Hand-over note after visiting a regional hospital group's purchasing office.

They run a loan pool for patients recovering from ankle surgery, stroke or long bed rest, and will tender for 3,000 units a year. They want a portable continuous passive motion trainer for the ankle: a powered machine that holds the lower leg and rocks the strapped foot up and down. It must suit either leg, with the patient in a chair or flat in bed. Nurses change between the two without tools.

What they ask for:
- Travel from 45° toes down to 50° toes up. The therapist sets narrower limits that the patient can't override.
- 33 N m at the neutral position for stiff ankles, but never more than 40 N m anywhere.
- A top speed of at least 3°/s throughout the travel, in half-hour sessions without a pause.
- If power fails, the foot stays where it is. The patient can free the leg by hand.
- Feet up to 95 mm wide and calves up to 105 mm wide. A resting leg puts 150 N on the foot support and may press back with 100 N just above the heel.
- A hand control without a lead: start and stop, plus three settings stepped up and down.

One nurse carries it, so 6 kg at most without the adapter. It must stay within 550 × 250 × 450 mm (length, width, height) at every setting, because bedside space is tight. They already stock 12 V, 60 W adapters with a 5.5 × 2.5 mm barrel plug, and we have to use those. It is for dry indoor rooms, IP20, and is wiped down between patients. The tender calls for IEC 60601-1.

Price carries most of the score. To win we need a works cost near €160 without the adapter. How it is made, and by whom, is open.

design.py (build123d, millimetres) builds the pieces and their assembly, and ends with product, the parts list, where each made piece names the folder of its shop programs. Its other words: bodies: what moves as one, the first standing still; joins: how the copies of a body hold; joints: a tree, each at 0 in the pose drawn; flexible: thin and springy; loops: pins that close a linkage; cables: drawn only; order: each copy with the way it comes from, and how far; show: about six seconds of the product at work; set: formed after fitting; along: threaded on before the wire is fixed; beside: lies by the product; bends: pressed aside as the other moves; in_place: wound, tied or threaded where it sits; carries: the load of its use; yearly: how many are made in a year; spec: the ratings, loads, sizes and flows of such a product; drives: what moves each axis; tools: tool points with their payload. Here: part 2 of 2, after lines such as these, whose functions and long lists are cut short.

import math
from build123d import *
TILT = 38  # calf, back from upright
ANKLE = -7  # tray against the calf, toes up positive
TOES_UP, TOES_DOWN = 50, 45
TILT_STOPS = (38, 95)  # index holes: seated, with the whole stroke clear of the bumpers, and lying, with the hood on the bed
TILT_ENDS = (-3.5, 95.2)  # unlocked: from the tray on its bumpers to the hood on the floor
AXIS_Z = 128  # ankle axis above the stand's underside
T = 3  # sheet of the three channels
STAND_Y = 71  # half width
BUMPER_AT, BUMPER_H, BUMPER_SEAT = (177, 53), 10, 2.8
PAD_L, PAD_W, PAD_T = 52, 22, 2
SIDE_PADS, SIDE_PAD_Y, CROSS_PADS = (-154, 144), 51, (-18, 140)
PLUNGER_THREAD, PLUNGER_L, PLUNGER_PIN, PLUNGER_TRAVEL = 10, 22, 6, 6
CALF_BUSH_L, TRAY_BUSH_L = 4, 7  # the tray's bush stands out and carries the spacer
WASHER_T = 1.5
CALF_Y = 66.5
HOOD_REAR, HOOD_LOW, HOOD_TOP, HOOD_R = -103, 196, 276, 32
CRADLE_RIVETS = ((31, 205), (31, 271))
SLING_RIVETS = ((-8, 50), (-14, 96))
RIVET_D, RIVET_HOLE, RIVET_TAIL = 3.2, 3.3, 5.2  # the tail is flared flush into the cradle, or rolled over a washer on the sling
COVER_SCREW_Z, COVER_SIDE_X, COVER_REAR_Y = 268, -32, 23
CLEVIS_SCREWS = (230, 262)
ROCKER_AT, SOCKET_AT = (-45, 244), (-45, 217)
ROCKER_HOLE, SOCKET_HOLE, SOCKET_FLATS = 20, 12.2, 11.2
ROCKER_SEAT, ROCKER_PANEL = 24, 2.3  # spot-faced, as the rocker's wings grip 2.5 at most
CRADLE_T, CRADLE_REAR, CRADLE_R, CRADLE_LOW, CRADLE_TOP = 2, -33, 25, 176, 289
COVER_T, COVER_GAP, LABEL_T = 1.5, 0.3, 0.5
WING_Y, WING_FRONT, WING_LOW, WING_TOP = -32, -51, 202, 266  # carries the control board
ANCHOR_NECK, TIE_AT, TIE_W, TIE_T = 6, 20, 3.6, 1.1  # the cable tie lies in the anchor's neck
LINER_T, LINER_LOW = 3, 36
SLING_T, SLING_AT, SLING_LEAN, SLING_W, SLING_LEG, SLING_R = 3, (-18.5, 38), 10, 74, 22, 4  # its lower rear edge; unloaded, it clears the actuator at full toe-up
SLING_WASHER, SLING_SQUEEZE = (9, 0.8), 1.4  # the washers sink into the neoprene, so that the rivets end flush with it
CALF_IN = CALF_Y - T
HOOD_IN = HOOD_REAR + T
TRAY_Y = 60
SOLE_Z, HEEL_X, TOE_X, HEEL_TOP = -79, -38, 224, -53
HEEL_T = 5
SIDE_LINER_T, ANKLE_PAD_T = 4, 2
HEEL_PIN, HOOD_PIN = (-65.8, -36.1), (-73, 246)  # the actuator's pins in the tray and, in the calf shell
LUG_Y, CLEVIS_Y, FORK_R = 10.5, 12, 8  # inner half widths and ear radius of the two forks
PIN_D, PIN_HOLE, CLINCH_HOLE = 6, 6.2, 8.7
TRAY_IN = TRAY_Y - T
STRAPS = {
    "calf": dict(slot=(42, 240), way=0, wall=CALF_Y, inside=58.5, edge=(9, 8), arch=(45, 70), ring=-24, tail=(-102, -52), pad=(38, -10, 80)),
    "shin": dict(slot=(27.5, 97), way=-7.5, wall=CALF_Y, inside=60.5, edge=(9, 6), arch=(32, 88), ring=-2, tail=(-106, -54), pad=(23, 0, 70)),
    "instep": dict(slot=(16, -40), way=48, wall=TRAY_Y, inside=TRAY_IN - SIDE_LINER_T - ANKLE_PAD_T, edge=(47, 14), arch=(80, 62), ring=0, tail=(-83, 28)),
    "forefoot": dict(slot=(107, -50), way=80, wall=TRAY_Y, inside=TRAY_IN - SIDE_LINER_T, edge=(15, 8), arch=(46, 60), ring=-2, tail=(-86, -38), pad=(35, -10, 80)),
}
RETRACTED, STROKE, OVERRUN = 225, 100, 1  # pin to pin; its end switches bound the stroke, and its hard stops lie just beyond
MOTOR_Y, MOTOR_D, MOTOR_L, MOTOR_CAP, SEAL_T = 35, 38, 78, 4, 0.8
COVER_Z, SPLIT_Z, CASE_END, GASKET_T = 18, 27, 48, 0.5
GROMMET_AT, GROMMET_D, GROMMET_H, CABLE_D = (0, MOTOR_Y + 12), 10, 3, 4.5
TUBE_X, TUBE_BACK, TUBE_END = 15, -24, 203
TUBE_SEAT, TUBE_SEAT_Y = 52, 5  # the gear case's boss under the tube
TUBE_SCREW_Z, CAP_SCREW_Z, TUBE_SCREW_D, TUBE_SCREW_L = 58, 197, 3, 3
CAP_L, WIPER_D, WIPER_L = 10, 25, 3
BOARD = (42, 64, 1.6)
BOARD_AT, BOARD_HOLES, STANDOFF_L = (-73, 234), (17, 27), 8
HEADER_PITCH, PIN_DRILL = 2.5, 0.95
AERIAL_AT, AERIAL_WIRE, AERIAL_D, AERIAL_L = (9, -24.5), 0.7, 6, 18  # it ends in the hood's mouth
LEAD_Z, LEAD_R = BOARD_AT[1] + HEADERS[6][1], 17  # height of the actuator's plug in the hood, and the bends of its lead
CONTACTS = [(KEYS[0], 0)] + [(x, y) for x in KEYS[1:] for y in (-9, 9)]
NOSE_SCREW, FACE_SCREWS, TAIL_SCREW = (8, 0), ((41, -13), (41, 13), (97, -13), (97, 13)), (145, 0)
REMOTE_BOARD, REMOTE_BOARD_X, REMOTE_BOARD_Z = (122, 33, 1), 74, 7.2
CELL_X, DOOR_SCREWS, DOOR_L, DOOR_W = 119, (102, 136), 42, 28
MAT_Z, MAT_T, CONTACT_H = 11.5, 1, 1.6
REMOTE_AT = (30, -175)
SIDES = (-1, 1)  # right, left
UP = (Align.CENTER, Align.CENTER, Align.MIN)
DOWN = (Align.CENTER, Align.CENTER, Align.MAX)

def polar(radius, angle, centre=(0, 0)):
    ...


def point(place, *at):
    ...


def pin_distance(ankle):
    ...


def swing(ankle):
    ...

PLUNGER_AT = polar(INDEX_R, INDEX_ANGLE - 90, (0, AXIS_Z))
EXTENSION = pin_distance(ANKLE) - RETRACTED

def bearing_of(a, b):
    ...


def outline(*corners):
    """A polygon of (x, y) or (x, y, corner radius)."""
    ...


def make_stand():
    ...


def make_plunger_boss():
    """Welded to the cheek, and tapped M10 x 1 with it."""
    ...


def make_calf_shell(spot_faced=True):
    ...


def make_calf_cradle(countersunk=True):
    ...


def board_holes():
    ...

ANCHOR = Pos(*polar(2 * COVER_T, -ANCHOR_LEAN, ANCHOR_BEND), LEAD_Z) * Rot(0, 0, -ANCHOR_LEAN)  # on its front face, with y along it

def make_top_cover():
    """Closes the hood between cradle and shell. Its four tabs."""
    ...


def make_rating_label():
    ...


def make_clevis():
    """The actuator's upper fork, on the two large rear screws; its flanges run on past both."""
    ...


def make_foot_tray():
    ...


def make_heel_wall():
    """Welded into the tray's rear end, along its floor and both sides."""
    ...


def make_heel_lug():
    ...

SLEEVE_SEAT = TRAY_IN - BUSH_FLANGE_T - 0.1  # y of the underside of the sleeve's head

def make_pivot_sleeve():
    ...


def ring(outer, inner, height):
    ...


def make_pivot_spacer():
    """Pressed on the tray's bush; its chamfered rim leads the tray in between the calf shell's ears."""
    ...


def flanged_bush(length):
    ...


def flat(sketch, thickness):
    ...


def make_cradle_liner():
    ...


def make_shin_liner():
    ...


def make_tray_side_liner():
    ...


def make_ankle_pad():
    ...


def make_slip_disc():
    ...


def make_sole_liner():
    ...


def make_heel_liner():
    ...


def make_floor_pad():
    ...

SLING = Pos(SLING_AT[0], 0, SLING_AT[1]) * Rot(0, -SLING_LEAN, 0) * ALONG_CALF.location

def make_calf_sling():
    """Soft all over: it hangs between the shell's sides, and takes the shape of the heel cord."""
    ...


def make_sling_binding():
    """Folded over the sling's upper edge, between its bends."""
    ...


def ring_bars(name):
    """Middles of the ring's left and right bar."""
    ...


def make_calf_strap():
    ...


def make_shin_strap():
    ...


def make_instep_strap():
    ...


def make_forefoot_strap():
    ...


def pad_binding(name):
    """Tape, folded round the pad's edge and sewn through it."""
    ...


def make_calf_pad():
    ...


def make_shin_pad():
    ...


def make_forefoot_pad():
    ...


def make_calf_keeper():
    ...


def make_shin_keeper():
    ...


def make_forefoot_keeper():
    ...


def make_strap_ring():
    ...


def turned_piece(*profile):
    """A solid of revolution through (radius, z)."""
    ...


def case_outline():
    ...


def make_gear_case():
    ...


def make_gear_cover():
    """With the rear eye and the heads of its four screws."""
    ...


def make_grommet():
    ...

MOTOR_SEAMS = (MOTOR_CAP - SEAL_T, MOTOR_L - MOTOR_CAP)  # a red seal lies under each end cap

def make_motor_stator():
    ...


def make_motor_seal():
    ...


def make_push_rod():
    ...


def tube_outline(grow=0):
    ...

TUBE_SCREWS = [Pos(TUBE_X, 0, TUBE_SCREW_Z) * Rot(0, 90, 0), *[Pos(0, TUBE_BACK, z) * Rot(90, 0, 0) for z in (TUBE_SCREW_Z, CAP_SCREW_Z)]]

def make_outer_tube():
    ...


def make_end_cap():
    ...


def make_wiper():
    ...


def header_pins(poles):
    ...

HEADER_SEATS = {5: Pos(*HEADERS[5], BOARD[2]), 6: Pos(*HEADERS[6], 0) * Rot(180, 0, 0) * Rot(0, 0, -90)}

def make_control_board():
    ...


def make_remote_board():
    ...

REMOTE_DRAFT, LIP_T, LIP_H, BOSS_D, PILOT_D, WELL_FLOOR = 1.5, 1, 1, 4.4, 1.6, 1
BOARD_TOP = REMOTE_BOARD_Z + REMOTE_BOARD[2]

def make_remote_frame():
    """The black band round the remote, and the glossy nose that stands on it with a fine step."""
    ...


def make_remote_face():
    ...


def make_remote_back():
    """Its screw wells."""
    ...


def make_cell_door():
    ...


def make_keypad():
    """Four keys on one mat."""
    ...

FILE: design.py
# ================================================================ bought parts
def button_screw(d, length):
    head, high, key = {3: (5.7, 1.65, 2), 4: (7.6, 2.2, 2.5), 6: (10.5, 3.3, 4)}[d]
    with BuildPart() as screw:
        with BuildSketch(Plane.XZ):
            with BuildLine():
                Polyline((0.2 * head, high), (0, high), (0, -length), (0.4 * d, -length), (d / 2, 0.1 * d - length), (d / 2, 0), (head / 2, 0), (head / 2, 0.15 * high))
                RadiusArc((head / 2, 0.15 * high), (0.2 * head, high), -0.6 * head)
            make_face()
        revolve(axis=Axis.Z)
        with BuildSketch(Plane.XY.offset(high)):
            RegularPolygon(key / 2, 6, major_radius=False)
        extrude(amount=-0.6 * high, mode=Mode.SUBTRACT)
    return screw.part


def cross_screw(d, length, head, high, sunk=False):
    """Pan head on z = 0, or countersunk flush with it."""
    top = 0 if sunk else high
    crown = [(d / 2, -high), (head / 2, 0)] if sunk else [(d / 2, 0), (head / 2, 0), (head / 2, high, 0.55 * high)]
    with BuildPart() as screw:
        add(turned_piece((0, -length), (0.38 * d, -length), (d / 2, 0.12 * d - length), *crown, (0, top)))
        with BuildSketch(Plane.XY.offset(top)):
            Rectangle(0.5 * head, 0.12 * head)
            Rectangle(0.12 * head, 0.5 * head)
        extrude(amount=-0.5 * high, mode=Mode.SUBTRACT)
    return screw.part


def hex_nut(d, flats, high):
    with BuildPart() as nut:
        with BuildSketch():
            RegularPolygon(flats / 2, 6, major_radius=False)
        extrude(amount=high)
        edge = 0.046 * flats
        add(turned_piece((0, 0), (flats / 2, 0), (0.58 * flats, edge), (0.58 * flats, high - edge), (flats / 2, high), (0, high)), mode=Mode.INTERSECT)
        Cylinder(d / 2, high, align=UP, mode=Mode.SUBTRACT)
    return nut.part


def clinch_nut(d, shank, body, high):
    return turned_piece((d / 2, -0.9), (shank / 2, -0.9), (shank / 2, 0), (body / 2, 0), (body / 2, high), (d / 2, high))


def tubular_rivet(grip, flush):
    """As set: its tail is flared into a countersink, or rolled over."""
    r, tail, bore = RIVET_D / 2, RIVET_TAIL / 2, 1.1
    end = [(r, tail - r - grip), (tail, -grip), (tail - 0.7, -grip), (bore, tail - 0.7 - bore - grip)] if flush else [(r, -grip), (tail, -grip), (tail, -grip - 0.6, 0.4), (bore, -grip - 0.6, 0.5)]
    return turned_piece((bore, 1.2), (2.2, 1.05), (RIVET_D, 0.4), (RIVET_D, 0), (r, 0), *end)


PIN_PLAY = 0.8


def clevis_pin(fork_y):
    r, groove = PIN_D / 2 - 0.02, -2 * (fork_y + T) - PIN_PLAY
    return turned_piece((0, 2), (4.5, 2), (5, 1.5), (5, 0), (r, 0), (r, groove), (2.5, groove), (2.5, groove - 0.75), (r, groove - 0.75), (r, groove - 2.7), (r - 0.5, groove - 3.2), (0, groove - 3.2))


def make_e_clip():
    with BuildSketch() as clip:
        Circle(5.5)
        Circle(2.5, mode=Mode.SUBTRACT)
        add(outline((0, -2), (6, -2.6), (6, 2.6), (0, 2)), mode=Mode.SUBTRACT)
        with Locations(polar(2.4, 115), polar(2.4, -115)):
            Circle(1.5, mode=Mode.SUBTRACT)
    return flat(clip.sketch, 0.7)


def make_bumper():
    return turned_piece((1.65, 0), (7.5, 0), (6.25, BUMPER_H, 1.2), (3.4, BUMPER_H), (3.4, BUMPER_SEAT), (1.65, BUMPER_SEAT))


def make_plunger_body():
    with BuildPart() as body:
        Cylinder(PLUNGER_THREAD / 2, PLUNGER_L - 7, align=UP)
        with BuildSketch(Plane.XY.offset(PLUNGER_L - 7)):
            RegularPolygon(PLUNGER_THREAD / 2, 6, major_radius=False)
        extrude(amount=7)
        Cylinder(PLUNGER_PIN / 2 + 0.03, PLUNGER_L - 2, align=UP, mode=Mode.SUBTRACT)
        Cylinder(2.05, PLUNGER_L, align=UP, mode=Mode.SUBTRACT)
    return body.part


def make_plunger_pin():
    """The pin with its stem and pull ring; its spring lies inside the body."""
    r, neck, ring_r = PLUNGER_PIN / 2, PLUNGER_L - 2 - PLUNGER_TRAVEL, 9
    with BuildPart() as pin:
        add(turned_piece((0, -PLUNGER_TRAVEL), (r - 0.5, -PLUNGER_TRAVEL), (r, 0.5 - PLUNGER_TRAVEL), (r, neck), (2, neck), (2, PLUNGER_L), (r, PLUNGER_L), (r, PLUNGER_L + 6, 0.8), (0, PLUNGER_L + 6)))
        with Locations(*[(0, -ring_r, PLUNGER_L + z) for z in (2.6, 3.8)]):
            Torus(ring_r, 0.55, rotation=(0, 0, 45))
    return pin.part


ROCKER_TABS = (-5.5, 0, 5.5)


def make_rocker_body():
    r = ROCKER_HOLE / 2 - 0.15
    with BuildPart() as body:
        Cylinder(11.5, 2, align=UP)
        fillet(body.edges().group_by(Axis.Z)[-1], 1)
        Cylinder(r, 14, align=DOWN)
        with BuildSketch(Plane.YZ):  # sprung wings
            for side in (-1, 1):
                add(outline((side * (r - 1), -ROCKER_PANEL), (side * (r + 0.8), -ROCKER_PANEL), (side * (r - 0.2), -13), (side * (r - 1), -13)))
        extrude(amount=2.5, both=True)
        Sphere(8.5, mode=Mode.SUBTRACT)
        with Locations(*[(0, y, -13.5) for y in ROCKER_TABS]):
            Box(4.8, 0.8, 8.5, align=DOWN)
    return body.part


def make_rocker():
    r, tip = 8.3, 10
    with BuildPart() as rocker:
        with Locations(Location((0, 0, 0), (tip, 0, 0))):
            Sphere(r)
            with Locations((0, 0, -r / 2)):
                Box(2 * r, 2 * r, r, align=DOWN, mode=Mode.SUBTRACT)
            for side, align in ((1, Align.MIN), (-1, Align.MAX)):
                with Locations(Location((0, 0, 2.5), (side * tip, 0, 0))):
                    Box(3 * r, 3 * r, 2 * r, align=(Align.CENTER, align, Align.MIN), mode=Mode.SUBTRACT)
    return rocker.part


SOCKET_TAGS = (0, -4)


def make_dc_socket():
    """For a 5.5 x 2.5 barrel plug."""
    with BuildPart() as socket:
        Cylinder(6, 14, align=DOWN)
        Box(11, 12, 28, mode=Mode.INTERSECT)
        Cylinder(6.9, 2, align=UP)
        chamfer(socket.edges().group_by(Axis.Z)[-1], 0.5)
        with Locations((0, 0, -8)):
            Cylinder(3.15, 10, align=UP, mode=Mode.SUBTRACT)
            Cylinder(1.22, 9, align=UP)
        with Locations(*[(0, y, -14) for y in SOCKET_TAGS]):
            Box(2.2, 0.4, 4.5, align=DOWN)
    return socket.part


def header(poles):
    """JST XH, upright, with a keyway in its front wall."""
    long = (poles - 1) * HEADER_PITCH + 4.9
    with BuildPart() as part:
        Box(long, 5.75, 7, align=UP)
        with Locations((0, 0, 2)):
            Box(long - 1.6, 4.15, 5, align=UP, mode=Mode.SUBTRACT)
            with Locations((0, -2.5)):
                Box(2, 1, 5, align=UP, mode=Mode.SUBTRACT)
        with Locations(*header_pins(poles)):
            Box(0.64, 0.64, 3.4, align=DOWN)
    return part.part


def plug(poles):
    long = (poles - 1) * HEADER_PITCH + 4.9
    with BuildPart() as part:
        with Locations((0, 0, 2)):
            Box(long - 1.6, 4.19, 7.8, align=UP)  # a friction fit
            with Locations((0, -2.4)):
                Box(1.8, 0.9, 7.8, align=UP)
        with Locations((0, 0, 8.8)):
            Box(long, 4.15, 1, align=UP)
        with Locations(*[(x, y, 8) for x, y in header_pins(poles)]):
            Box(1.8, 2, 2, align=UP, mode=Mode.SUBTRACT)
    return part.part


def make_aerial():
    """A helix in a sleeve, which lies on the board in a bead of silicone; its wire is bent down through the board."""
    r, bend = AERIAL_D / 2, 1.5
    with BuildPart() as aerial:
        with BuildLine(Plane.YZ) as wire:
            FilletPolyline((0, -BOARD[2] - 1), (0, r), (-r - 1, r), radius=bend)
        with BuildSketch(Plane.XY.offset(-BOARD[2] - 1)):
            Circle(AERIAL_WIRE / 2)
        sweep(path=wire.line)
        with Locations(Location((0, -r, r), (90, 0, 0))):
            add(turned_piece((0, 0), (r, 0, 1), (r, AERIAL_L, 2), (0, AERIAL_L)))
    return aerial.part


def make_cable_tie():
    """As drawn tight round the anchor's neck and the lead, with its tail cut off."""
    r, neck = CABLE_D / 2, ANCHOR_NECK / 2
    with BuildSketch() as inside:
        add(outline((-COVER_T, -neck), (0, -neck), (CABLE_D, 0.4 - r, r - 0.4), (CABLE_D, r - 0.4, r - 0.4), (0, neck), (-COVER_T, neck)))
    with BuildPart() as tie:
        with BuildSketch():
            offset(inside.sketch, TIE_T)
            add(inside.sketch, mode=Mode.SUBTRACT)
        extrude(amount=TIE_W / 2, both=True)
        with Locations((CABLE_D + TIE_T / 2, 0)):  # its head
            Box(4.5, 6, 6, align=(Align.MIN, Align.CENTER, Align.CENTER))
    return tie.part


def make_contact():
    """A low tactile switch, 5 x 5."""
    with BuildPart() as switch:
        Box(5, 5, 1, align=UP)
        Cylinder(1, CONTACT_H, align=UP)
    return switch.part


CELL_Z = 1.2  # the cell's seat in its holder


def make_cell_holder():
    with BuildPart() as holder:
        Cylinder(11.2, 4.2, align=UP)
        Box(28, 6, 3.6, align=UP)
        with Locations((0, 0, CELL_Z)):
            Cylinder(10.1, 4, align=UP, mode=Mode.SUBTRACT)
        with Locations((0, -10.2, CELL_Z + 3.2), (0, 10.2, CELL_Z + 3.2)):  # catches
            Box(4, 1.4, 0.6, align=UP)
        with Locations((0, -10.65, 4), (0, 10.65, 4)):
            Box(4, 0.9, 1, align=UP)
    return holder.part


def make_coin_cell():
    return turned_piece((0, 0), (8.5, 0), (8.5, 0.4), (10, 0.4), (10, 3.2, 0.3), (0, 3.2))


# ================================================================ places
STAND = Pos(0, 0, PAD_T)
AXIS = STAND * Pos(0, 0, AXIS_Z)
CALF = AXIS * Rot(0, -TILT, 0)
TRAY = AXIS * Rot(0, -TILT - ANKLE, 0)
ACTUATOR = CALF * Pos(HOOD_PIN[0], 0, HOOD_PIN[1]) * Rot(0, 180 - swing(ANKLE), 0)
ROD = ACTUATOR * Pos(0, 0, EXTENSION)
MOTOR = ACTUATOR * Pos(0, MOTOR_Y, CASE_END)
CONTROL = CALF * Pos(BOARD_AT[0], WING_Y + COVER_T - STANDOFF_L, BOARD_AT[1]) * Rot(90, 0, 0)
REMOTE = Pos(*REMOTE_AT, 0)
FLIP = Rot(180, 0, 0)
CELL = REMOTE * Pos(CELL_X, 0, REMOTE_BOARD_Z) * FLIP


def outward(side, y, at=(0, 0)):
    """On the right or left side at distance y from the middle, with z pointing out and y up."""
    return Pos(at[0], side * y, at[1]) * Rot(90, 0, 0) * Rot(0, 90 + 90 * side, 0)


def lining(side, face, thickness):
    """A flat liner, drawn in x and z, on the inner side of a face."""
    return Pos(0, face if side > 0 else thickness - face, 0) * Rot(90, 0, 0)


def rearward(x, y, z):
    return Pos(x, y, z) * Rot(0, -90, 0)


def strap_place(name):
    (x, z), (dx, dz) = STRAPS[name]["slot"], polar(1, STRAPS[name]["way"])
    return (CALF if name in ("calf", "shin") else TRAY) * Location(Plane((x, 0, z), x_dir=(0, 1, 0), z_dir=(dz, 0, -dx)))


def ring_place(name):
    left, right = ring_bars(name)
    return strap_place(name) * Pos((left[0] + right[0]) / 2, (left[1] + right[1]) / 2) * Rot(0, 0, bearing_of(right, left)) * Rot(90, 0, 0)


def pad_place(name):
    return strap_place(name) * Pos(0, 0, -STRAPS[name]["pad"][1])


ROCKER = CALF * outward(-1, CALF_IN + ROCKER_PANEL, ROCKER_AT)
SOCKET = CALF * outward(-1, CALF_Y, SOCKET_AT)
FORKS = [CALF * Pos(HOOD_PIN[0], 0, HOOD_PIN[1]), TRAY * Pos(HEEL_PIN[0], 0, HEEL_PIN[1])]

if __name__ == "__main__":
    floor_pad, bumper, spacer, sleeve = make_floor_pad(), make_bumper(), make_pivot_spacer(), make_pivot_sleeve()
    calf_bush, tray_bush = flanged_bush(CALF_BUSH_L), flanged_bush(TRAY_BUSH_L)
    plunger_boss, plunger_body, plunger_pin, plunger_nut = make_plunger_boss(), make_plunger_body(), make_plunger_pin(), hex_nut(PLUNGER_THREAD, 13, 4)
    shin_liner, side_liner, ankle_pad, slip_disc, strap_ring = make_shin_liner(), make_tray_side_liner(), make_ankle_pad(), make_slip_disc(), make_strap_ring()
    m6x12, m6x10, m4x8 = button_screw(6, 12), button_screw(6, 10), button_screw(4, 8)
    m3x6, tube_screw = cross_screw(3, 6, 5.6, 2.4), cross_screw(TUBE_SCREW_D, TUBE_SCREW_L, 5.6, 2.4)
    case_screw, door_screw = cross_screw(2, 6, 3.5, 1.4), cross_screw(2, 6, 3.8, 0.9, sunk=True)
    washer, standoff = ring(20, 6.4, WASHER_T), ring(4.2, 3, STANDOFF_L)
    cover_nut, clevis_nut = clinch_nut(4, 5.4, 7.9, 2), clinch_nut(6, CLINCH_HOLE, 11, 4)
    cradle_rivet, sling_rivet = tubular_rivet(T + CRADLE_T, True), tubular_rivet(T + SLING_T - SLING_SQUEEZE + SLING_WASHER[1], False)
    sling_washer = ring(SLING_WASHER[0], RIVET_HOLE, SLING_WASHER[1])
    clip, seal, contact = make_e_clip(), make_motor_seal(), make_contact()
    assembly = Compound(children=[
        STAND * make_stand(),  # Stand-1
        *[Pos(x, side * SIDE_PAD_Y, 0) * floor_pad for x in SIDE_PADS for side in SIDES],  # Floor pad
        *[Pos(x, 0, 0) * Rot(0, 0, 90) * floor_pad for x in CROSS_PADS],  # Floor pad
        *[STAND * Pos(BUMPER_AT[0], side * BUMPER_AT[1], T) * bumper for side in SIDES],  # Bumper
        *[STAND * Pos(BUMPER_AT[0], side * BUMPER_AT[1], T + BUMPER_SEAT) * m3x6 for side in SIDES],  # Bumper screw
        *[STAND * outward(side, STAND_Y, PLUNGER_AT) * plunger_boss for side in SIDES],  # Plunger boss
        *[STAND * outward(side, STAND_Y - T, PLUNGER_AT) * plunger_body for side in SIDES],  # Plunger body
        *[STAND * outward(side, STAND_Y - T, PLUNGER_AT) * plunger_pin for side in SIDES],  # Plunger pin
        *[STAND * outward(side, STAND_Y + T, PLUNGER_AT) * plunger_nut for side in SIDES],  # Plunger nut
        *[AXIS * outward(side, SLEEVE_SEAT) * sleeve for side in SIDES],  # Pivot sleeve
        *[AXIS * outward(side, STAND_Y) * washer for side in SIDES],  # Pivot washer
        *[AXIS * outward(side, STAND_Y + WASHER_T) * m6x12 for side in SIDES],  # Pivot screw
        *[TRAY * outward(side, TRAY_Y) * spacer for side in SIDES],  # Pivot spacer
        *[CALF * outward(side, CALF_Y) * calf_bush for side in SIDES],  # Pivot bush
        *[TRAY * outward(side, TRAY_IN) * FLIP * tray_bush for side in SIDES],  # Tray bush
        CALF * make_calf_shell(),  # Calf shell-1
        CALF * make_calf_cradle(),  # Calf cradle-1
        *[CALF * outward(side, CALF_Y, at) * cradle_rivet for side in SIDES for at in CRADLE_RIVETS],  # Cradle rivet
        CALF * make_cradle_liner(),  # Cradle liner-1
        *[CALF * lining(side, CALF_IN, LINER_T) * shin_liner for side in SIDES],  # Shin liner
        CALF * SLING * make_calf_sling(),  # Calf sling-1
        CALF * SLING * Pos(0, 0, SLING_W) * make_sling_binding(),  # Sling binding-1
        *[CALF * outward(side, CALF_IN - SLING_T + SLING_SQUEEZE, at) * FLIP * sling_washer for side in SIDES for at in SLING_RIVETS],  # Sling washer
        *[CALF * outward(side, CALF_Y, at) * sling_rivet for side in SIDES for at in SLING_RIVETS],  # Sling rivet
        CALF * make_top_cover(),  # Top cover-1
        CALF * Pos(0, 0, HOOD_TOP) * make_rating_label(),  # Rating label-1
        *[CALF * outward(side, CALF_IN - COVER_T, (COVER_SIDE_X, COVER_SCREW_Z)) * FLIP * cover_nut for side in SIDES],  # Clinch nut
        *[CALF * rearward(HOOD_IN + COVER_T, side * COVER_REAR_Y, COVER_SCREW_Z) * FLIP * cover_nut for side in SIDES],  # Clinch nut
        *[CALF * outward(side, CALF_Y, (COVER_SIDE_X, COVER_SCREW_Z)) * m4x8 for side in SIDES],  # Cover screw
        *[CALF * rearward(HOOD_REAR, side * COVER_REAR_Y, COVER_SCREW_Z) * m4x8 for side in SIDES],  # Cover screw
        CALF * make_clevis(),  # Clevis-1
        *[CALF * rearward(HOOD_IN + T, 0, z) * FLIP * clevis_nut for z in CLEVIS_SCREWS],  # Clevis nut
        *[CALF * rearward(HOOD_REAR, 0, z) * m6x10 for z in CLEVIS_SCREWS],  # Clevis screw
        FORKS[0] * outward(1, CLEVIS_Y + T) * clevis_pin(CLEVIS_Y),  # Clevis pin-1
        FORKS[1] * outward(1, LUG_Y + T) * clevis_pin(LUG_Y),  # Heel pin-1
        *[fork * outward(1, -y - T - PIN_PLAY - 0.72) * Rot(0, 0, 180) * clip for fork, y in zip(FORKS, (CLEVIS_Y, LUG_Y))],  # Pin clip
        ROCKER * make_rocker_body(),  # Power switch-1
        ROCKER * make_rocker(),  # Power rocker-1
        SOCKET * make_dc_socket(),  # DC socket-1
        SOCKET * Pos(0, 0, -T) * FLIP * hex_nut(12, 14, 4.3),  # Socket nut-1
        *[CONTROL * Pos(x, y, -STANDOFF_L) * standoff for x, y in board_holes()],  # Board standoff
        CONTROL * make_control_board(),  # Control board-1
        *[CONTROL * Pos(x, y, BOARD[2]) * m3x6 for x, y in board_holes()],  # Board screw
        CONTROL * HEADER_SEATS[5] * header(5),  # Supply header-1
        CONTROL * HEADER_SEATS[5] * plug(5),  # Supply plug-1
        CONTROL * HEADER_SEATS[6] * header(6),  # Actuator header-1
        CONTROL * HEADER_SEATS[6] * plug(6),  # Actuator plug-1
        CONTROL * Pos(*AERIAL_AT, BOARD[2]) * make_aerial(),  # Aerial-1
        CALF * ANCHOR * Pos(0, TIE_AT, 0) * Rot(90, 0, 0) * make_cable_tie(),  # Cable tie-1
        TRAY * make_foot_tray(),  # Foot tray-1
        TRAY * Location(Plane.YZ.offset(HEEL_X)) * make_heel_wall(),  # Heel wall-1
        TRAY * make_heel_lug(),  # Heel lug-1
        TRAY * Pos(0, 0, SOLE_Z + T) * make_sole_liner(),  # Sole liner-1
        TRAY * Location(Plane.YZ.offset(HEEL_X + HEEL_T)) * make_heel_liner(),  # Heel liner-1
        *[TRAY * lining(side, TRAY_IN, SIDE_LINER_T) * side_liner for side in SIDES],  # Tray side liner
        *[TRAY * lining(side, TRAY_IN - SIDE_LINER_T, ANKLE_PAD_T) * ankle_pad for side in SIDES],  # Ankle pad
        *[TRAY * outward(side, TRAY_IN - SIDE_LINER_T) * slip_disc for side in SIDES],  # Slip disc
        strap_place("calf") * make_calf_strap(),  # Calf strap-1
        strap_place("shin") * make_shin_strap(),  # Shin strap-1
        strap_place("instep") * make_instep_strap(),  # Instep strap-1
        strap_place("forefoot") * make_forefoot_strap(),  # Forefoot strap-1
        *[ring_place(name) * strap_ring for name in STRAPS],  # Strap ring
        pad_place("calf") * make_calf_pad(),  # Calf pad-1
        pad_place("shin") * make_shin_pad(),  # Shin pad-1
        pad_place("forefoot") * make_forefoot_pad(),  # Forefoot pad-1
        pad_place("calf") * pad_binding("calf"),  # Calf binding-1
        pad_place("shin") * pad_binding("shin"),  # Shin binding-1
        pad_place("forefoot") * pad_binding("forefoot"),  # Forefoot binding-1
        strap_place("calf") * make_calf_keeper(),  # Calf keeper-1
        strap_place("shin") * make_shin_keeper(),  # Shin keeper-1
        strap_place("forefoot") * make_forefoot_keeper(),  # Forefoot keeper-1
        ACTUATOR * make_gear_case(),  # Gear case-1
        ACTUATOR * Pos(0, 0, SPLIT_Z) * flat(case_outline(), GASKET_T),  # Gearbox gasket-1
        ACTUATOR * make_gear_cover(),  # Gear cover-1
        ACTUATOR * Pos(*GROMMET_AT, COVER_Z) * FLIP * make_grommet(),  # Grommet-1
        MOTOR * make_motor_stator(),  # Motor stator-1
        *[MOTOR * Pos(0, 0, z) * seal for z in MOTOR_SEAMS],  # Motor seal
        ACTUATOR * make_outer_tube(),  # Outer tube-1
        ACTUATOR * Pos(0, 0, TUBE_SEAT) * flat(tube_outline(), SEAL_T),  # Tube gasket-1
        *[ACTUATOR * place * tube_screw for place in TUBE_SCREWS[:2]],  # Spigot screw
        ACTUATOR * make_end_cap(),  # End cap-1
        ACTUATOR * TUBE_SCREWS[2] * tube_screw,  # Cap screw-1
        ACTUATOR * Pos(0, 0, TUBE_END + CAP_L - WIPER_L) * make_wiper(),  # Rod wiper-1
        ROD * make_push_rod(),  # Push rod-1
        REMOTE * make_remote_back(),  # Remote back-1
        REMOTE * make_remote_frame(),  # Remote frame-1
        REMOTE * make_remote_face(),  # Remote face-1
        REMOTE * make_keypad(),  # Keypad-1
        REMOTE * Pos(0, 0, REMOTE_BOARD_Z) * make_remote_board(),  # Remote board-1
        *[REMOTE * Pos(*at, BOARD_TOP) * contact for at in CONTACTS],  # Key contact
        CELL * make_cell_holder(),  # Cell holder-1
        CELL * Pos(0, 0, CELL_Z) * make_coin_cell(),  # Coin cell-1

        REMOTE * make_cell_door(),  # Cell door-1
        *[REMOTE * Pos(*at, REMOTE_BOARD_Z - WELL_FLOOR) * FLIP * case_screw for at in (NOSE_SCREW, TAIL_SCREW, *FACE_SCREWS)],  # Remote screw
        *[REMOTE * Pos(x, 0, 0) * FLIP * door_screw for x in DOOR_SCREWS],  # Door screw
    ])


def way(place, *direction):
    return list((place * Pos(*direction)).position - place.position)


def copies(*names):
    """"Name" is its first copy, ("Name", n) all n of them."""
    return [f"{name}-{k + 1}" for name, count in (n if isinstance(n, tuple) else (n, 1) for n in names) for k in range(count)]


def made(name, material, finish, **more):
    return {name: {"folder": name.lower().replace(" ", "_"), "material": material, "finish": finish, **more}}


def thread(male, d, pitch, start, end):
    return {"male": male, "d": d, "pitch": pitch, "from": list(start), "to": list(end)}


def put(names, place, direction, travel, **more):
    return {"put": names if isinstance(names, list) else [names], "from": way(place, *direction), "travel": travel, **more}


def from_sides(name, place, inward, travel, each=1, first=1):
    """One step for the right side and one for the left; inward: they come from outside."""
    return [put([f"{name}-{first + k * each + n}" for n in range(each)], place, (0, side if inward else -side, 0), travel) for k, side in enumerate(SIDES)]


def hinge(name, on, moves, place, *at, axis=(0, 0, 1), **more):
    return {"name": name, "type": "hinge", "on": on, "moves": moves, "at": point(place, *at), "axis": way(place, *axis), **more}


def slide(name, on, moves, place, axis, span, **more):
    return {"name": name, "type": "slide", "on": on, "moves": moves, "at": point(place, 0, 0, 0), "axis": way(place, *axis), "range": span, **more}


def cable(d, colour, *stations):
    return {"d": d, "finish": f"{colour} plastic", "through": [[body, point(place, *at), way(place, *heading)] for body, place, at, heading in stations]}


def plug_pole(poles, k):
    """Where a wire enters a plug."""
    return "calf", CONTROL * HEADER_SEATS[poles], (*header_pins(poles)[k], 8.5), (0, 0, -1)


def supply_wire(colour, part, tab, k):
    """Its loop lets the cover lift until the plug is clear of the hood's rim."""
    pole, y, z = BOARD_AT[0] + header_pins(5)[k][0], -52.5 - 1.7 * k, point(CALF.inverse() * part, *tab)[2]
    loop = [((-60, y, z - 8), UNDER), (((pole - 60) / 2, y, 224), BACK), ((pole, y, 246), Z)] if part is ROCKER else [((-57, y, 230), Z), ((-56.5, y, 258), Z), (((pole - 56) / 2, y, 269), BACK), ((pole, y, 260), UNDER)]
    return cable(1.5, colour, ("calf", part, tab, (-1, 0, 0)), *[("calf", CALF, at, heading) for at, heading in loop], plug_pole(5, k))


def actuator_lead():
    """Straight out of its plug to the tie, and in one slack loop over the gearbox to the grommet, all inside the hood."""
    tied, along = point(ANCHOR, CABLE_D / 2, TIE_AT + TIE_W, 0), way(ANCHOR, *Y)
    x, y, z = HOOD_PIN[0] + LEAD_R, GROMMET_AT[1] - LEAD_R, HOOD_PIN[1] + 3
    low, high = Vector(tied) + Vector(along) * 0.8 * LEAD_R, Vector(x + LEAD_R, y - 0.8 * LEAD_R, z + LEAD_R)
    rise = ((low + high) / 2, (high - low).normalized())
    round_the_front = [((*polar(LEAD_R, a, (x, y)), high.Z), (*polar(1, a + 90), 0)) for a in (0, 45)]
    down = [((x - d, GROMMET_AT[1], z + h), (-h / LEAD_R, 0, -d / LEAD_R)) for h, d in (polar(LEAD_R, a) for a in (0, 45, 90))]
    return cable(CABLE_D, "black", ("calf", CONTROL * HEADER_SEATS[6], (0, 0, 9.5), Z), *[("calf", CALF, at, heading) for at, heading in ((tied, along), rise, *round_the_front, *down)],
                 *[("actuator", ACTUATOR, (*GROMMET_AT, COVER_Z + k * GROMMET_H), Z) for k in (-1, 1)])


WHITE, BLUE, BLACK = "#f1f0ec paint", "#1f55c0 foam", "#1b1b1d fabric"
ALUMINIUM, STEEL, STAINLESS = "aluminium 5052-H32", "mild steel S235", "stainless steel"
ACTUATOR_NAME = f"electric linear actuator with end switches and 10k position potentiometer, 12 V, 1500 N, 6 mm/s, 3 A, 35% duty, stroke {STROKE}, {RETRACTED} closed"
PLUNGER_NAME = "ring-pull index plunger M10x1 with rest position, pin 6, travel 6, spring 6 to 21 N"  # a quarter turn keeps it out, so that both hands are free for the calf shell
ROCKER_NAME = "lit round rocker switch, hole 20, 12 V lamp, 16 A 12 V"
ACTUATOR_CASE = copies("Gear case", "Gearbox gasket", "Gear cover", "Grommet", "Motor stator", ("Motor seal", 2), "Outer tube", "Tube gasket", ("Spigot screw", 2), "End cap", "Cap screw", "Rod wiper")
STRAP_NAMES = ["Calf strap-1", "Shin strap-1", "Instep strap-1", "Forefoot strap-1"]
PADDED = ("Calf", "Shin", "Forefoot")
IN, OUT = pin_distance(-TOES_DOWN) - pin_distance(ANKLE), pin_distance(TOES_UP) - pin_distance(ANKLE)
PULLED = {"right plunger": PLUNGER_TRAVEL, "left plunger": PLUNGER_TRAVEL}
X, Y, Z, BACK, RIGHT, UNDER = (1, 0, 0), (0, 1, 0), (0, 0, 1), (-1, 0, 0), (0, -1, 0), (0, 0, -1)

product = {
    "name": "Ankle CPM trainer",
    "yearly": 3000,
    "pieces": {
        **made("Stand", STEEL, WHITE, threads=[thread(False, PLUNGER_THREAD, 1, *[(PLUNGER_AT[0], side * y, PLUNGER_AT[1]) for y in (STAND_Y, STAND_Y - T)]) for side in SIDES]),
        **made("Plunger boss", STEEL, WHITE, threads=[thread(False, PLUNGER_THREAD, 1, (0, 0, T), (0, 0, 0))]),
        **made("Calf shell", "aluminium 6061-T6", WHITE),  # its hood takes the actuator's thrust; both bends are over ten thicknesses in radius
        **made("Calf cradle", ALUMINIUM, WHITE),
        **made("Top cover", ALUMINIUM, WHITE),
        **made("Clevis", STEEL, "zinc steel"),
        **made("Foot tray", STEEL, WHITE),
        **made("Heel wall", STEEL, WHITE),
        **made("Heel lug", STEEL, WHITE),
        **made("Pivot sleeve", "stainless steel 303", STAINLESS),
        **made("Pivot spacer", "acetal (POM)", "white plastic"),
        **made("Rating label", "PET", "#c9cbc8 plastic"),
        **made("Slip disc", "PET", "white plastic"),
        **made("Floor pad", "rubber", "#33302c rubber"),
        **{k: v for name in ("Cradle liner", "Shin liner", "Tray side liner", "Ankle pad", "Sole liner", "Heel liner") for k, v in made(name, "foam", BLUE).items()},
        **{k: v for name in ("Calf strap", "Shin strap", "Instep strap", "Forefoot strap") for k, v in made(name, "fabric", BLACK).items()},  # nylon webbing faced with hook and loop
        **{k: v for name in ("Calf pad", "Shin pad", "Forefoot pad", "Calf sling") for k, v in made(name, "fabric", "#15171a fabric").items()},  # neoprene, faced with nylon cloth on both sides
        **{k: v for name in PADDED for k, v in made(f"{name} keeper", "fabric", BLACK).items()},
        **{k: v for name in ("Control board", "Remote board") for k, v in made(name, "FR4", "green").items()},
        **{k: v for name in ("Remote face", "Remote back", "Cell door") for k, v in made(name, "ABS", "#e9e8e6 plastic").items()},
        **made("Remote frame", "ABS", "#0d0d12 plastic"),
        **made("Keypad", "silicone", "#e4e3e1 rubber"),
        **{name: {"bought": ACTUATOR_NAME, "material": material, "finish": finish, "grams": grams} for name, (material, finish, grams) in {  # with the gears, screw and nut that they hold
            "Gear case": ("aluminium", "aluminium", 190), "Gear cover": ("aluminium", "aluminium", 70), "Gearbox gasket": ("rubber", "black rubber", 1), "Grommet": ("rubber", "black rubber", 0.5),
            "Motor stator": ("steel", "zinc steel", 340), "Motor seal": ("fibre", "#a2493a plastic", 0.1), "Outer tube": ("aluminium", "aluminium", 230), "End cap": ("acetal", "black plastic", 10),
            "Tube gasket": ("fibre", "#a2493a plastic", 0.3), "Spigot screw": (STAINLESS, STAINLESS, 0.5), "Cap screw": (STAINLESS, STAINLESS, 0.5), "Rod wiper": ("rubber NBR", "black rubber", 0.7), "Push rod": ("aluminium", "aluminium", 90)}.items()},
        "Strap ring": {"bought": "welded rectangular ring for 40 mm webbing, wire 3", "material": STAINLESS, "finish": STAINLESS, "grams": 6.6},
        "Bumper": {"bought": "tapered rubber buffer, 15 across and 10 high, for an M3 screw", "material": "rubber", "finish": "black rubber", "grams": 1.8},
        "Plunger body": {"bought": PLUNGER_NAME, "material": STAINLESS, "finish": STAINLESS, "grams": 9, "threads": [thread(True, PLUNGER_THREAD, 1, (0, 0, 0), (0, 0, PLUNGER_L - 7))]},
        "Plunger pin": {"bought": PLUNGER_NAME, "material": STAINLESS, "finish": STAINLESS, "grams": 8},
        "Plunger nut": {"bought": "panel nut M10x1, 13 across flats", "material": STAINLESS, "finish": STAINLESS, "grams": 2, "threads": [thread(False, PLUNGER_THREAD, 1, (0, 0, 0), (0, 0, 4))]},
        "Pivot bush": {"bought": f"flanged plain bush 12 x 14 x {CALF_BUSH_L}, flange 20, plastic", "material": "acetal", "finish": "white plastic", "grams": 0.5},
        "Tray bush": {"bought": f"flanged plain bush 12 x 14 x {TRAY_BUSH_L}, flange 20, plastic", "material": "acetal", "finish": "white plastic", "grams": 0.7},
        "Pivot washer": {"bought": "mudguard washer 6.4 x 20 x 1.5", "material": STAINLESS, "finish": STAINLESS, "grams": 3.3},
        **{name: {"bought": f"dome-head tubular rivet {RIVET_D} x {length}", "set": True, "material": "aluminium", "finish": "aluminium", "grams": 0.15} for name, length in (("Cradle rivet", 6), ("Sling rivet", 8))},
        "Sling washer": {"bought": "rivet washer 3.3 x 9 x 0.8", "material": STAINLESS, "finish": STAINLESS, "grams": 0.35},
        **{f"{name} binding": {"bought": "nylon binding tape, 15 wide, cut to length", "material": "fabric", "finish": BLACK, "grams": 0.5 if name == "Sling" else 1.5} for name in (*PADDED, "Sling")},
        "Cable tie": {"bought": f"cable tie {TIE_W} x 100", "material": "pa6", "finish": "black plastic", "grams": 0.3, "flexible": True},
        "Aerial": {"bought": f"sleeved helical aerial for 433 MHz, {AERIAL_D} x {AERIAL_L}, solder-in", "material": "copper", "finish": "black plastic", "grams": 1},
        "Clevis pin": {"bought": "headed clevis pin 6 x 34 with clip groove", "material": STAINLESS, "finish": STAINLESS, "grams": 8.4},
        "Heel pin": {"bought": "headed clevis pin 6 x 31 with clip groove", "material": STAINLESS, "finish": STAINLESS, "grams": 7.7},
        **{name: {"bought": size, "finish": STAINLESS} for name, size in {
            "Pivot screw": "ISO7380 M6x12", "Clevis screw": "ISO7380 M6x10", "Cover screw": "ISO7380 M4x8", "Bumper screw": "ISO7045 M3x6", "Board screw": "ISO7045 M3x6"}.items()},
        "Clinch nut": {"bought": "CLINCH M4"},
        "Clevis nut": {"bought": "CLINCH M6"},
        "Board standoff": {"bought": f"STANDOFF M3x{STANDOFF_L}"},
        "Pin clip": {"bought": "DIN6799 5"},
        "Power switch": {"bought": ROCKER_NAME, "material": "pa6", "finish": "black plastic", "grams": 4.6},
        "Power rocker": {"bought": ROCKER_NAME, "material": "pc", "finish": "#0c8a45 plastic", "grams": 1.6},
        "DC socket": {"bought": "metal DC jack for a 5.5 x 2.5 plug, thread M12x1, 24 V 5 A", "material": "brass", "finish": "nickel", "grams": 8, "threads": [thread(True, 12, 1, (0, 0, -14), (0, 0, 0))]},
        "Socket nut": {"bought": "panel nut M12x1, 14 across flats", "material": "brass", "finish": "nickel", "grams": 2.1, "threads": [thread(False, 12, 1, (0, 0, 0), (0, 0, 4.3))]},
        "Supply header": {"bought": "JST XH header B5B-XH-A, 3 A", "material": "pa6", "finish": "white plastic", "grams": 0.5},
        "Supply plug": {"bought": "JST XH plug XHP-5, 3 A", "material": "pa6", "finish": "white plastic", "grams": 0.5},
        "Actuator header": {"bought": "JST XH header B6B-XH-A, 3 A", "material": "pa6", "finish": "white plastic", "grams": 0.6},
        "Actuator plug": {"bought": "JST XH plug XHP-6, 3 A", "material": "pa6", "finish": "white plastic", "grams": 0.6},
        "Key contact": {"bought": "tactile switch 5 x 5 x 1.6, surface mount, 1.6 N, 12 V 50 mA", "material": "steel", "finish": "nickel", "grams": 0.1},
        "Cell holder": {"bought": "coin cell holder for CR2032, surface mount", "material": "pa6", "finish": "black plastic", "grams": 1},
        "Coin cell": {"bought": "lithium coin and small cell CR2032, 3 V, 0.22 Ah", "material": "steel", "finish": "nickel", "grams": 3},
        "Remote screw": {"bought": "pan-head screw for plastics 2 x 6", "material": "steel", "finish": "zinc steel", "grams": 0.2, "threads": [thread(True, 2, -0.9, (0, 0, 0), (0, 0, -6))]},
        "Door screw": {"bought": "countersunk screw for plastics 2 x 6", "material": "steel", "finish": "zinc steel", "grams": 0.2, "threads": [thread(True, 2, -0.9, (0, 0, -0.9), (0, 0, -6))]},
    },
    "bodies": {
        "stand": ["Stand-1"],
        "calf": copies("Calf shell", "Calf cradle", ("Cradle rivet", 4), "Cradle liner", ("Shin liner", 2), "Calf sling", "Sling binding", ("Sling washer", 4), ("Sling rivet", 4), "Top cover", "Rating label",
                       ("Clinch nut", 4), ("Cover screw", 4), "Clevis", ("Clevis nut", 2), ("Clevis screw", 2), "Clevis pin", "Pin clip", "Power switch", "DC socket", "Socket nut", ("Board standoff", 4),
                       "Control board", ("Board screw", 4), "Supply header", "Supply plug", "Actuator header", "Actuator plug", ("Pivot bush", 2), "Calf strap", "Shin strap", ("Strap ring", 2), "Calf pad", "Shin pad",
                       "Calf keeper", "Shin keeper", "Calf binding", "Shin binding", "Aerial", "Cable tie"),
        "tray": copies("Foot tray", "Heel wall", "Heel lug", ("Tray bush", 2), ("Pivot spacer", 2), "Sole liner", "Heel liner", ("Tray side liner", 2), ("Ankle pad", 2), ("Slip disc", 2), "Instep strap", "Forefoot strap", "Forefoot pad")
        + ["Forefoot keeper-1", "Forefoot binding-1", "Strap ring-3", "Strap ring-4", "Heel pin-1", "Pin clip-2"],
        "actuator": ACTUATOR_CASE,
        "rod": ["Push rod-1"],
        "right plunger": ["Plunger pin-1"], "left plunger": ["Plunger pin-2"], "rocker": ["Power rocker-1"],
    },
    # The pivot, clevis and bumper screws and the plungers' nuts go in with threadlocker
    "joins": [
        ["Heel wall-1", "Foot tray-1", "weld"], ["Heel lug-1", "Heel wall-1", "weld"], *[[boss, "Stand-1", "weld"] for boss in copies(("Plunger boss", 2))],  # MAG
        *[[pad, "Stand-1", "glue"] for pad in copies(("Floor pad", 6))],
        *[[bush, "Calf shell-1", "press"] for bush in copies(("Pivot bush", 2))],
        *[[f"Tray bush-{k}", seat, "press"] for k in (1, 2) for seat in ("Foot tray-1", f"Pivot spacer-{k}")],
        *[[part, "Top cover-1", "press"] for part in copies(("Clinch nut", 4), ("Board standoff", 4))],
        *[[nut, "Clevis-1", "press"] for nut in copies(("Clevis nut", 2))],
        ["Rating label-1", "Top cover-1", "glue"], ["Cradle liner-1", "Calf cradle-1", "glue"], ["Sling binding-1", "Calf sling-1", "sew"],
        *[[liner, "Calf shell-1", "glue"] for liner in copies(("Shin liner", 2))],
        *[[liner, "Foot tray-1", "glue"] for liner in copies("Sole liner", ("Tray side liner", 2))], ["Heel liner-1", "Heel wall-1", "glue"],
        *[[f"Ankle pad-{k}", f"{name}-{k}", "glue"] for k in (1, 2) for name in ("Tray side liner", "Slip disc")],
        *[[f"{name} {part}-1", f"{name} pad-1", "sew"] for name in PADDED for part in ("keeper", "binding")],
        *[[rivet, "Calf cradle-1", "stake"] for rivet in copies(("Cradle rivet", 4))],  # all eight rivets are set with a squeezer, which reaches over the shell's edge
        *[[f"Sling rivet-{k}", f"Sling washer-{k}", "stake"] for k in (1, 2, 3, 4)],
        ["Power switch-1", "Calf shell-1", "snap"],
        *[[part, "Control board-1", "solder"] for part in copies("Supply header", "Actuator header", "Aerial")], ["Cable tie-1", "Top cover-1", "tie"],
        *[[f"{name} plug-1", f"{name} header-1", "press"] for name in ("Supply", "Actuator")],  # keyed plugs with a friction lock
        *[[part, "Remote board-1", "solder"] for part in copies(("Key contact", 7), "Cell holder")],
        ["Coin cell-1", "Cell holder-1", "snap"],
    ],
    "joints": [
        hinge("tilt", "stand", "calf", AXIS, 0, 0, 0, axis=RIGHT, range=[end - TILT for end in TILT_ENDS], after=PULLED, holds_by=["Plunger pin-1", "Calf shell-1"]),  # both plungers hold it
        hinge("ankle", "calf", "tray", AXIS, 0, 0, 0, axis=RIGHT, range=[-TOES_DOWN - ANKLE, TOES_UP - ANKLE]),  # the actuator's end switches bound it at both index holes
        hinge("swing", "calf", "actuator", ACTUATOR, 0, 0, 0, axis=RIGHT),
        slide("stroke", "actuator", "rod", ROD, Z, [IN, OUT]),
        *[slide(name, "stand", name, STAND * outward(side, STAND_Y, PLUNGER_AT), Z, [0, PLUNGER_TRAVEL]) for name, side in zip(PULLED, SIDES)],
        hinge("power", "calf", "rocker", ROCKER, 0, 0, 0, axis=BACK, range=[0, 20], holds_by=["Power rocker-1", "Power switch-1"]),
    ],
    "loops": [{"between": ["rod", "tray"], "at": point(FORKS[1], 0, 0, 0), "axis": Y}],
    # The actuator gives 1500 N at 3 A, and holds its load without power. The bridge's current limit follows the lever: 460 N at toe-down, 500 N at neutral and 750 N at full toe-up, so 35 N m at most.
    "drives": [{"joint": "stroke", "by": ["Motor stator-1", "Push rod-1"], "rated": 500, "peak": 740, "speed": 5, "brake": False}],
    "tools": [{"on": "Foot tray-1", "at": point(TRAY, 130, 0, SOLE_Z + T + LINER_T), "payload_kg": 5}],
    "beside": ["Remote back-1"],
    "bends": [["Instep strap-1", "Calf shell-1"]],  # near full toe-up the foot's straps also touch the shin's, and give way
    # 12 V, 5 A from an external adapter, which is left out: socket > supply plug > 2 A fuse on the control board > rocker > control board. The rocker is the stop: it cuts the motor's rail.
    # 12 V switched: motor bridge (3.6 A; it limits its own current to between 1.26 and 1.77 A, whatever the controller does) > actuator cable > two end switches, each with its diode > motor.
    # 3.3 V, 30 mA from the board's regulator: controller, 433 MHz receiver, buzzer, buffer, and through end resistors and the actuator cable the potentiometer, which gives the ankle's angle without homing.
    # 12 V switched, 2 mA: four comparators. Two block toe-up and toe-down beyond the angles set on the board's trimmers (20 and 30 degrees as shipped, up to the end switches), which a screwdriver reaches from under the hood.
    # The other two watch the potentiometer: any open core blocks both ways, and leaves the current limit at its lowest.
    # 3 V, 12 mA from the coin cell: the remote's controller and transmitter.
    "cables": [
        supply_wire("red", SOCKET, (0, SOCKET_TAGS[0], -17), 4),
        supply_wire("black", SOCKET, (0, SOCKET_TAGS[1], -17), 3),
        *[supply_wire(colour, ROCKER, (0, y, -19), k) for k, (colour, y) in enumerate(zip(("red", "orange", "black"), ROCKER_TABS))],
        actuator_lead(),
    ],
    "order": [
        {"group": "tray", "steps": [
            {"put": ["Foot tray-1"]}, put("Heel wall-1", TRAY, BACK, 10), put("Heel lug-1", TRAY, BACK, 40), *from_sides("Tray bush", TRAY, False, 10), *from_sides("Pivot spacer", TRAY, True, 10)]},
        {"group": "stand", "steps": [
            {"put": ["Stand-1"]}, *from_sides("Plunger boss", STAND, True, 5),
            put(copies(("Floor pad", 6)), STAND, UNDER, 5), put(copies(("Bumper", 2)), STAND, Z, 12), put(copies(("Bumper screw", 2)), STAND, Z, 15)]},
        *[{"group": f"plunger {k + 1}", "steps": [{"put": [f"Plunger body-{k + 1}", f"Plunger pin-{k + 1}"]}, put(f"Plunger nut-{k + 1}", STAND, (0, -side, 0), 18)]} for k, side in enumerate(SIDES)],
        {"group": "fork", "steps": [{"put": ["Clevis-1"]}, put(copies(("Clevis nut", 2)), CALF, X, 6)]},
        {"group": "actuator", "steps": [{"put": [*ACTUATOR_CASE, "Push rod-1"]}, put("@fork", ACTUATOR, UNDER, 50), put("Clevis pin-1", ACTUATOR, Y, 38), put("Pin clip-1", CALF, X, 12)]},
        {"group": "sling", "steps": [{"put": ["Calf sling-1"]}, put("Sling binding-1", CALF * SLING, Z, 15)]},
        *[{"group": f"ankle pad {k + 1}", "steps": [{"put": [f"Ankle pad-{k + 1}"]}, put(f"Slip disc-{k + 1}", TRAY, (0, side, 0), 5)]} for k, side in enumerate(SIDES)],
        *[{"group": f"{name} pad", "steps": [{"put": [f"{name} pad-1"]}, put(f"{name} keeper-1", pad_place(name.lower()), Y, 15), {"put": [f"{name} binding-1"], "in_place": "wound"}]} for name in PADDED],
        {"group": "board", "steps": [{"put": ["Control board-1"]}, put(copies("Supply header", "Aerial"), CONTROL, Z, 10), put("Actuator header-1", CONTROL, UNDER, 10)]},
        {"group": "cover", "steps": [
            {"put": ["Top cover-1"]}, *from_sides("Clinch nut", CALF, False, 8), put(["Clinch nut-3", "Clinch nut-4"], CALF, X, 8), put(copies(("Board standoff", 4)), CALF, Y, 10),
            put("@board", CONTROL, Z, 15), put(copies(("Board screw", 4)), CONTROL, Z, 10), put("Supply plug-1", CONTROL, Z, 10), put("Actuator plug-1", CONTROL, UNDER, 8),
            {"put": ["Cable tie-1"], "in_place": "tied"}, put("Rating label-1", CALF, Z, 5)]},
        {"group": "calf", "steps": [
            {"put": ["Calf shell-1"]}, *from_sides("Pivot bush", CALF, True, 10), put("@actuator", CALF, X, 170), put(copies(("Clevis screw", 2)), CALF, BACK, 12),
            put(copies("Power switch", "Power rocker"), CALF, RIGHT, 30), put("DC socket-1", CALF, RIGHT, 25), put("Socket nut-1", CALF, Y, 18),
            put("@cover", CALF, Z, 90), *from_sides("Cover screw", CALF, True, 12), put(["Cover screw-3", "Cover screw-4"], CALF, BACK, 12),
            put("Calf cradle-1", CALF, X, 100), *from_sides("Cradle rivet", CALF, True, 12, 2), put("Cradle liner-1", CALF, X, 100),
            put("@sling", CALF, X, 90), *from_sides("Sling washer", CALF, False, 5, 2), *from_sides("Sling rivet", CALF, True, 12, 2), *from_sides("Shin liner", CALF, False, 10)]},
        {"group": "remote board", "steps": [
            {"put": ["Remote board-1"]}, put(copies(("Key contact", 7)), REMOTE, Z, 5), put("Cell holder-1", REMOTE, UNDER, 8)]},
        {"group": "remote", "steps": [
            {"put": ["Remote face-1"]}, put("Remote frame-1", REMOTE, UNDER, 15), put("Keypad-1", REMOTE, UNDER, 15), put("@remote board", REMOTE, UNDER, 15), put("Remote back-1", REMOTE, UNDER, 15),
            put(copies(("Remote screw", 6)), REMOTE, UNDER, 15), put("Coin cell-1", REMOTE, UNDER, 10), put("Cell door-1", REMOTE, UNDER, 5), put(copies(("Door screw", 2)), REMOTE, UNDER, 10)]},
        # The sleeves pin tray and calf shell together first; drawn back flush, they pass between the stand's cheeks
        {"put": ["@calf"]}, put("@tray", TRAY, X, 280), *from_sides("Pivot sleeve", STAND, False, 20), put("Heel pin-1", STAND, Y, 33), put("Pin clip-2", TRAY, X, 12),
        put("@stand", STAND, UNDER, 170, aside={f"Pivot sleeve-{k + 1}": [0, -side * T, 0] for k, side in enumerate(SIDES)}),
        *from_sides("Pivot washer", STAND, True, 5), *from_sides("Pivot screw", STAND, True, 15),
        *[put(f"@plunger {k + 1}", STAND, (0, side, 0), 15) for k, side in enumerate(SIDES)],
        put("Sole liner-1", TRAY, Z, 20), put("Heel liner-1", TRAY, Z, 25), *from_sides("Tray side liner", TRAY, False, 10),
        *[put(f"@ankle pad {k + 1}", TRAY, (0, -side, 0), 10) for k, side in enumerate(SIDES)],
        # Rings are sewn to the straps before these are threaded through slots and keepers
        *[{"put": [webbing], "in_place": "threaded"} for webbing in STRAP_NAMES],
        *[{"put": [f"Strap ring-{k + 1}"], "along": webbing} for k, webbing in enumerate(STRAP_NAMES)],
        *[{"put": [f"@{name} pad"], "in_place": "threaded"} for name in PADDED],
        put("@remote", STAND, Z, 30),
    ],
    "show": [
        {"move": {"power": 20}, "seconds": 0.3},
        {"move": {"stroke": 30}, "seconds": 1}, {"move": {"stroke": IN}, "seconds": 1.8}, {"move": {"stroke": 0}, "seconds": 1},
        {"move": PULLED, "seconds": 0.3}, {"move": {"tilt": TILT_STOPS[1] - TILT}, "seconds": 1}, {"move": {"right plunger": 0, "left plunger": 0}, "seconds": 0.3},
        {"move": {"stroke": 30}, "seconds": 0.8}, {"move": {"stroke": -20}, "seconds": 1},
    ],
    "carries": [{"on": ["Foot tray-1"], "newtons": 150}],
    "spec": {"grams": 5240, "volts": 12, "watts": 60, "ip": 20, "work": [{"drive": "stroke", "by": "motor", "out": "ankle", "travel": TOES_UP + TOES_DOWN, "newtons": 15000, "rated": 740}],
             "loads": [{"joint": "ankle", "newton_metres": 33}, {"on": "Calf sling-1", "newtons": 100, "way": way(CALF * SLING, *RIGHT)}]},
}
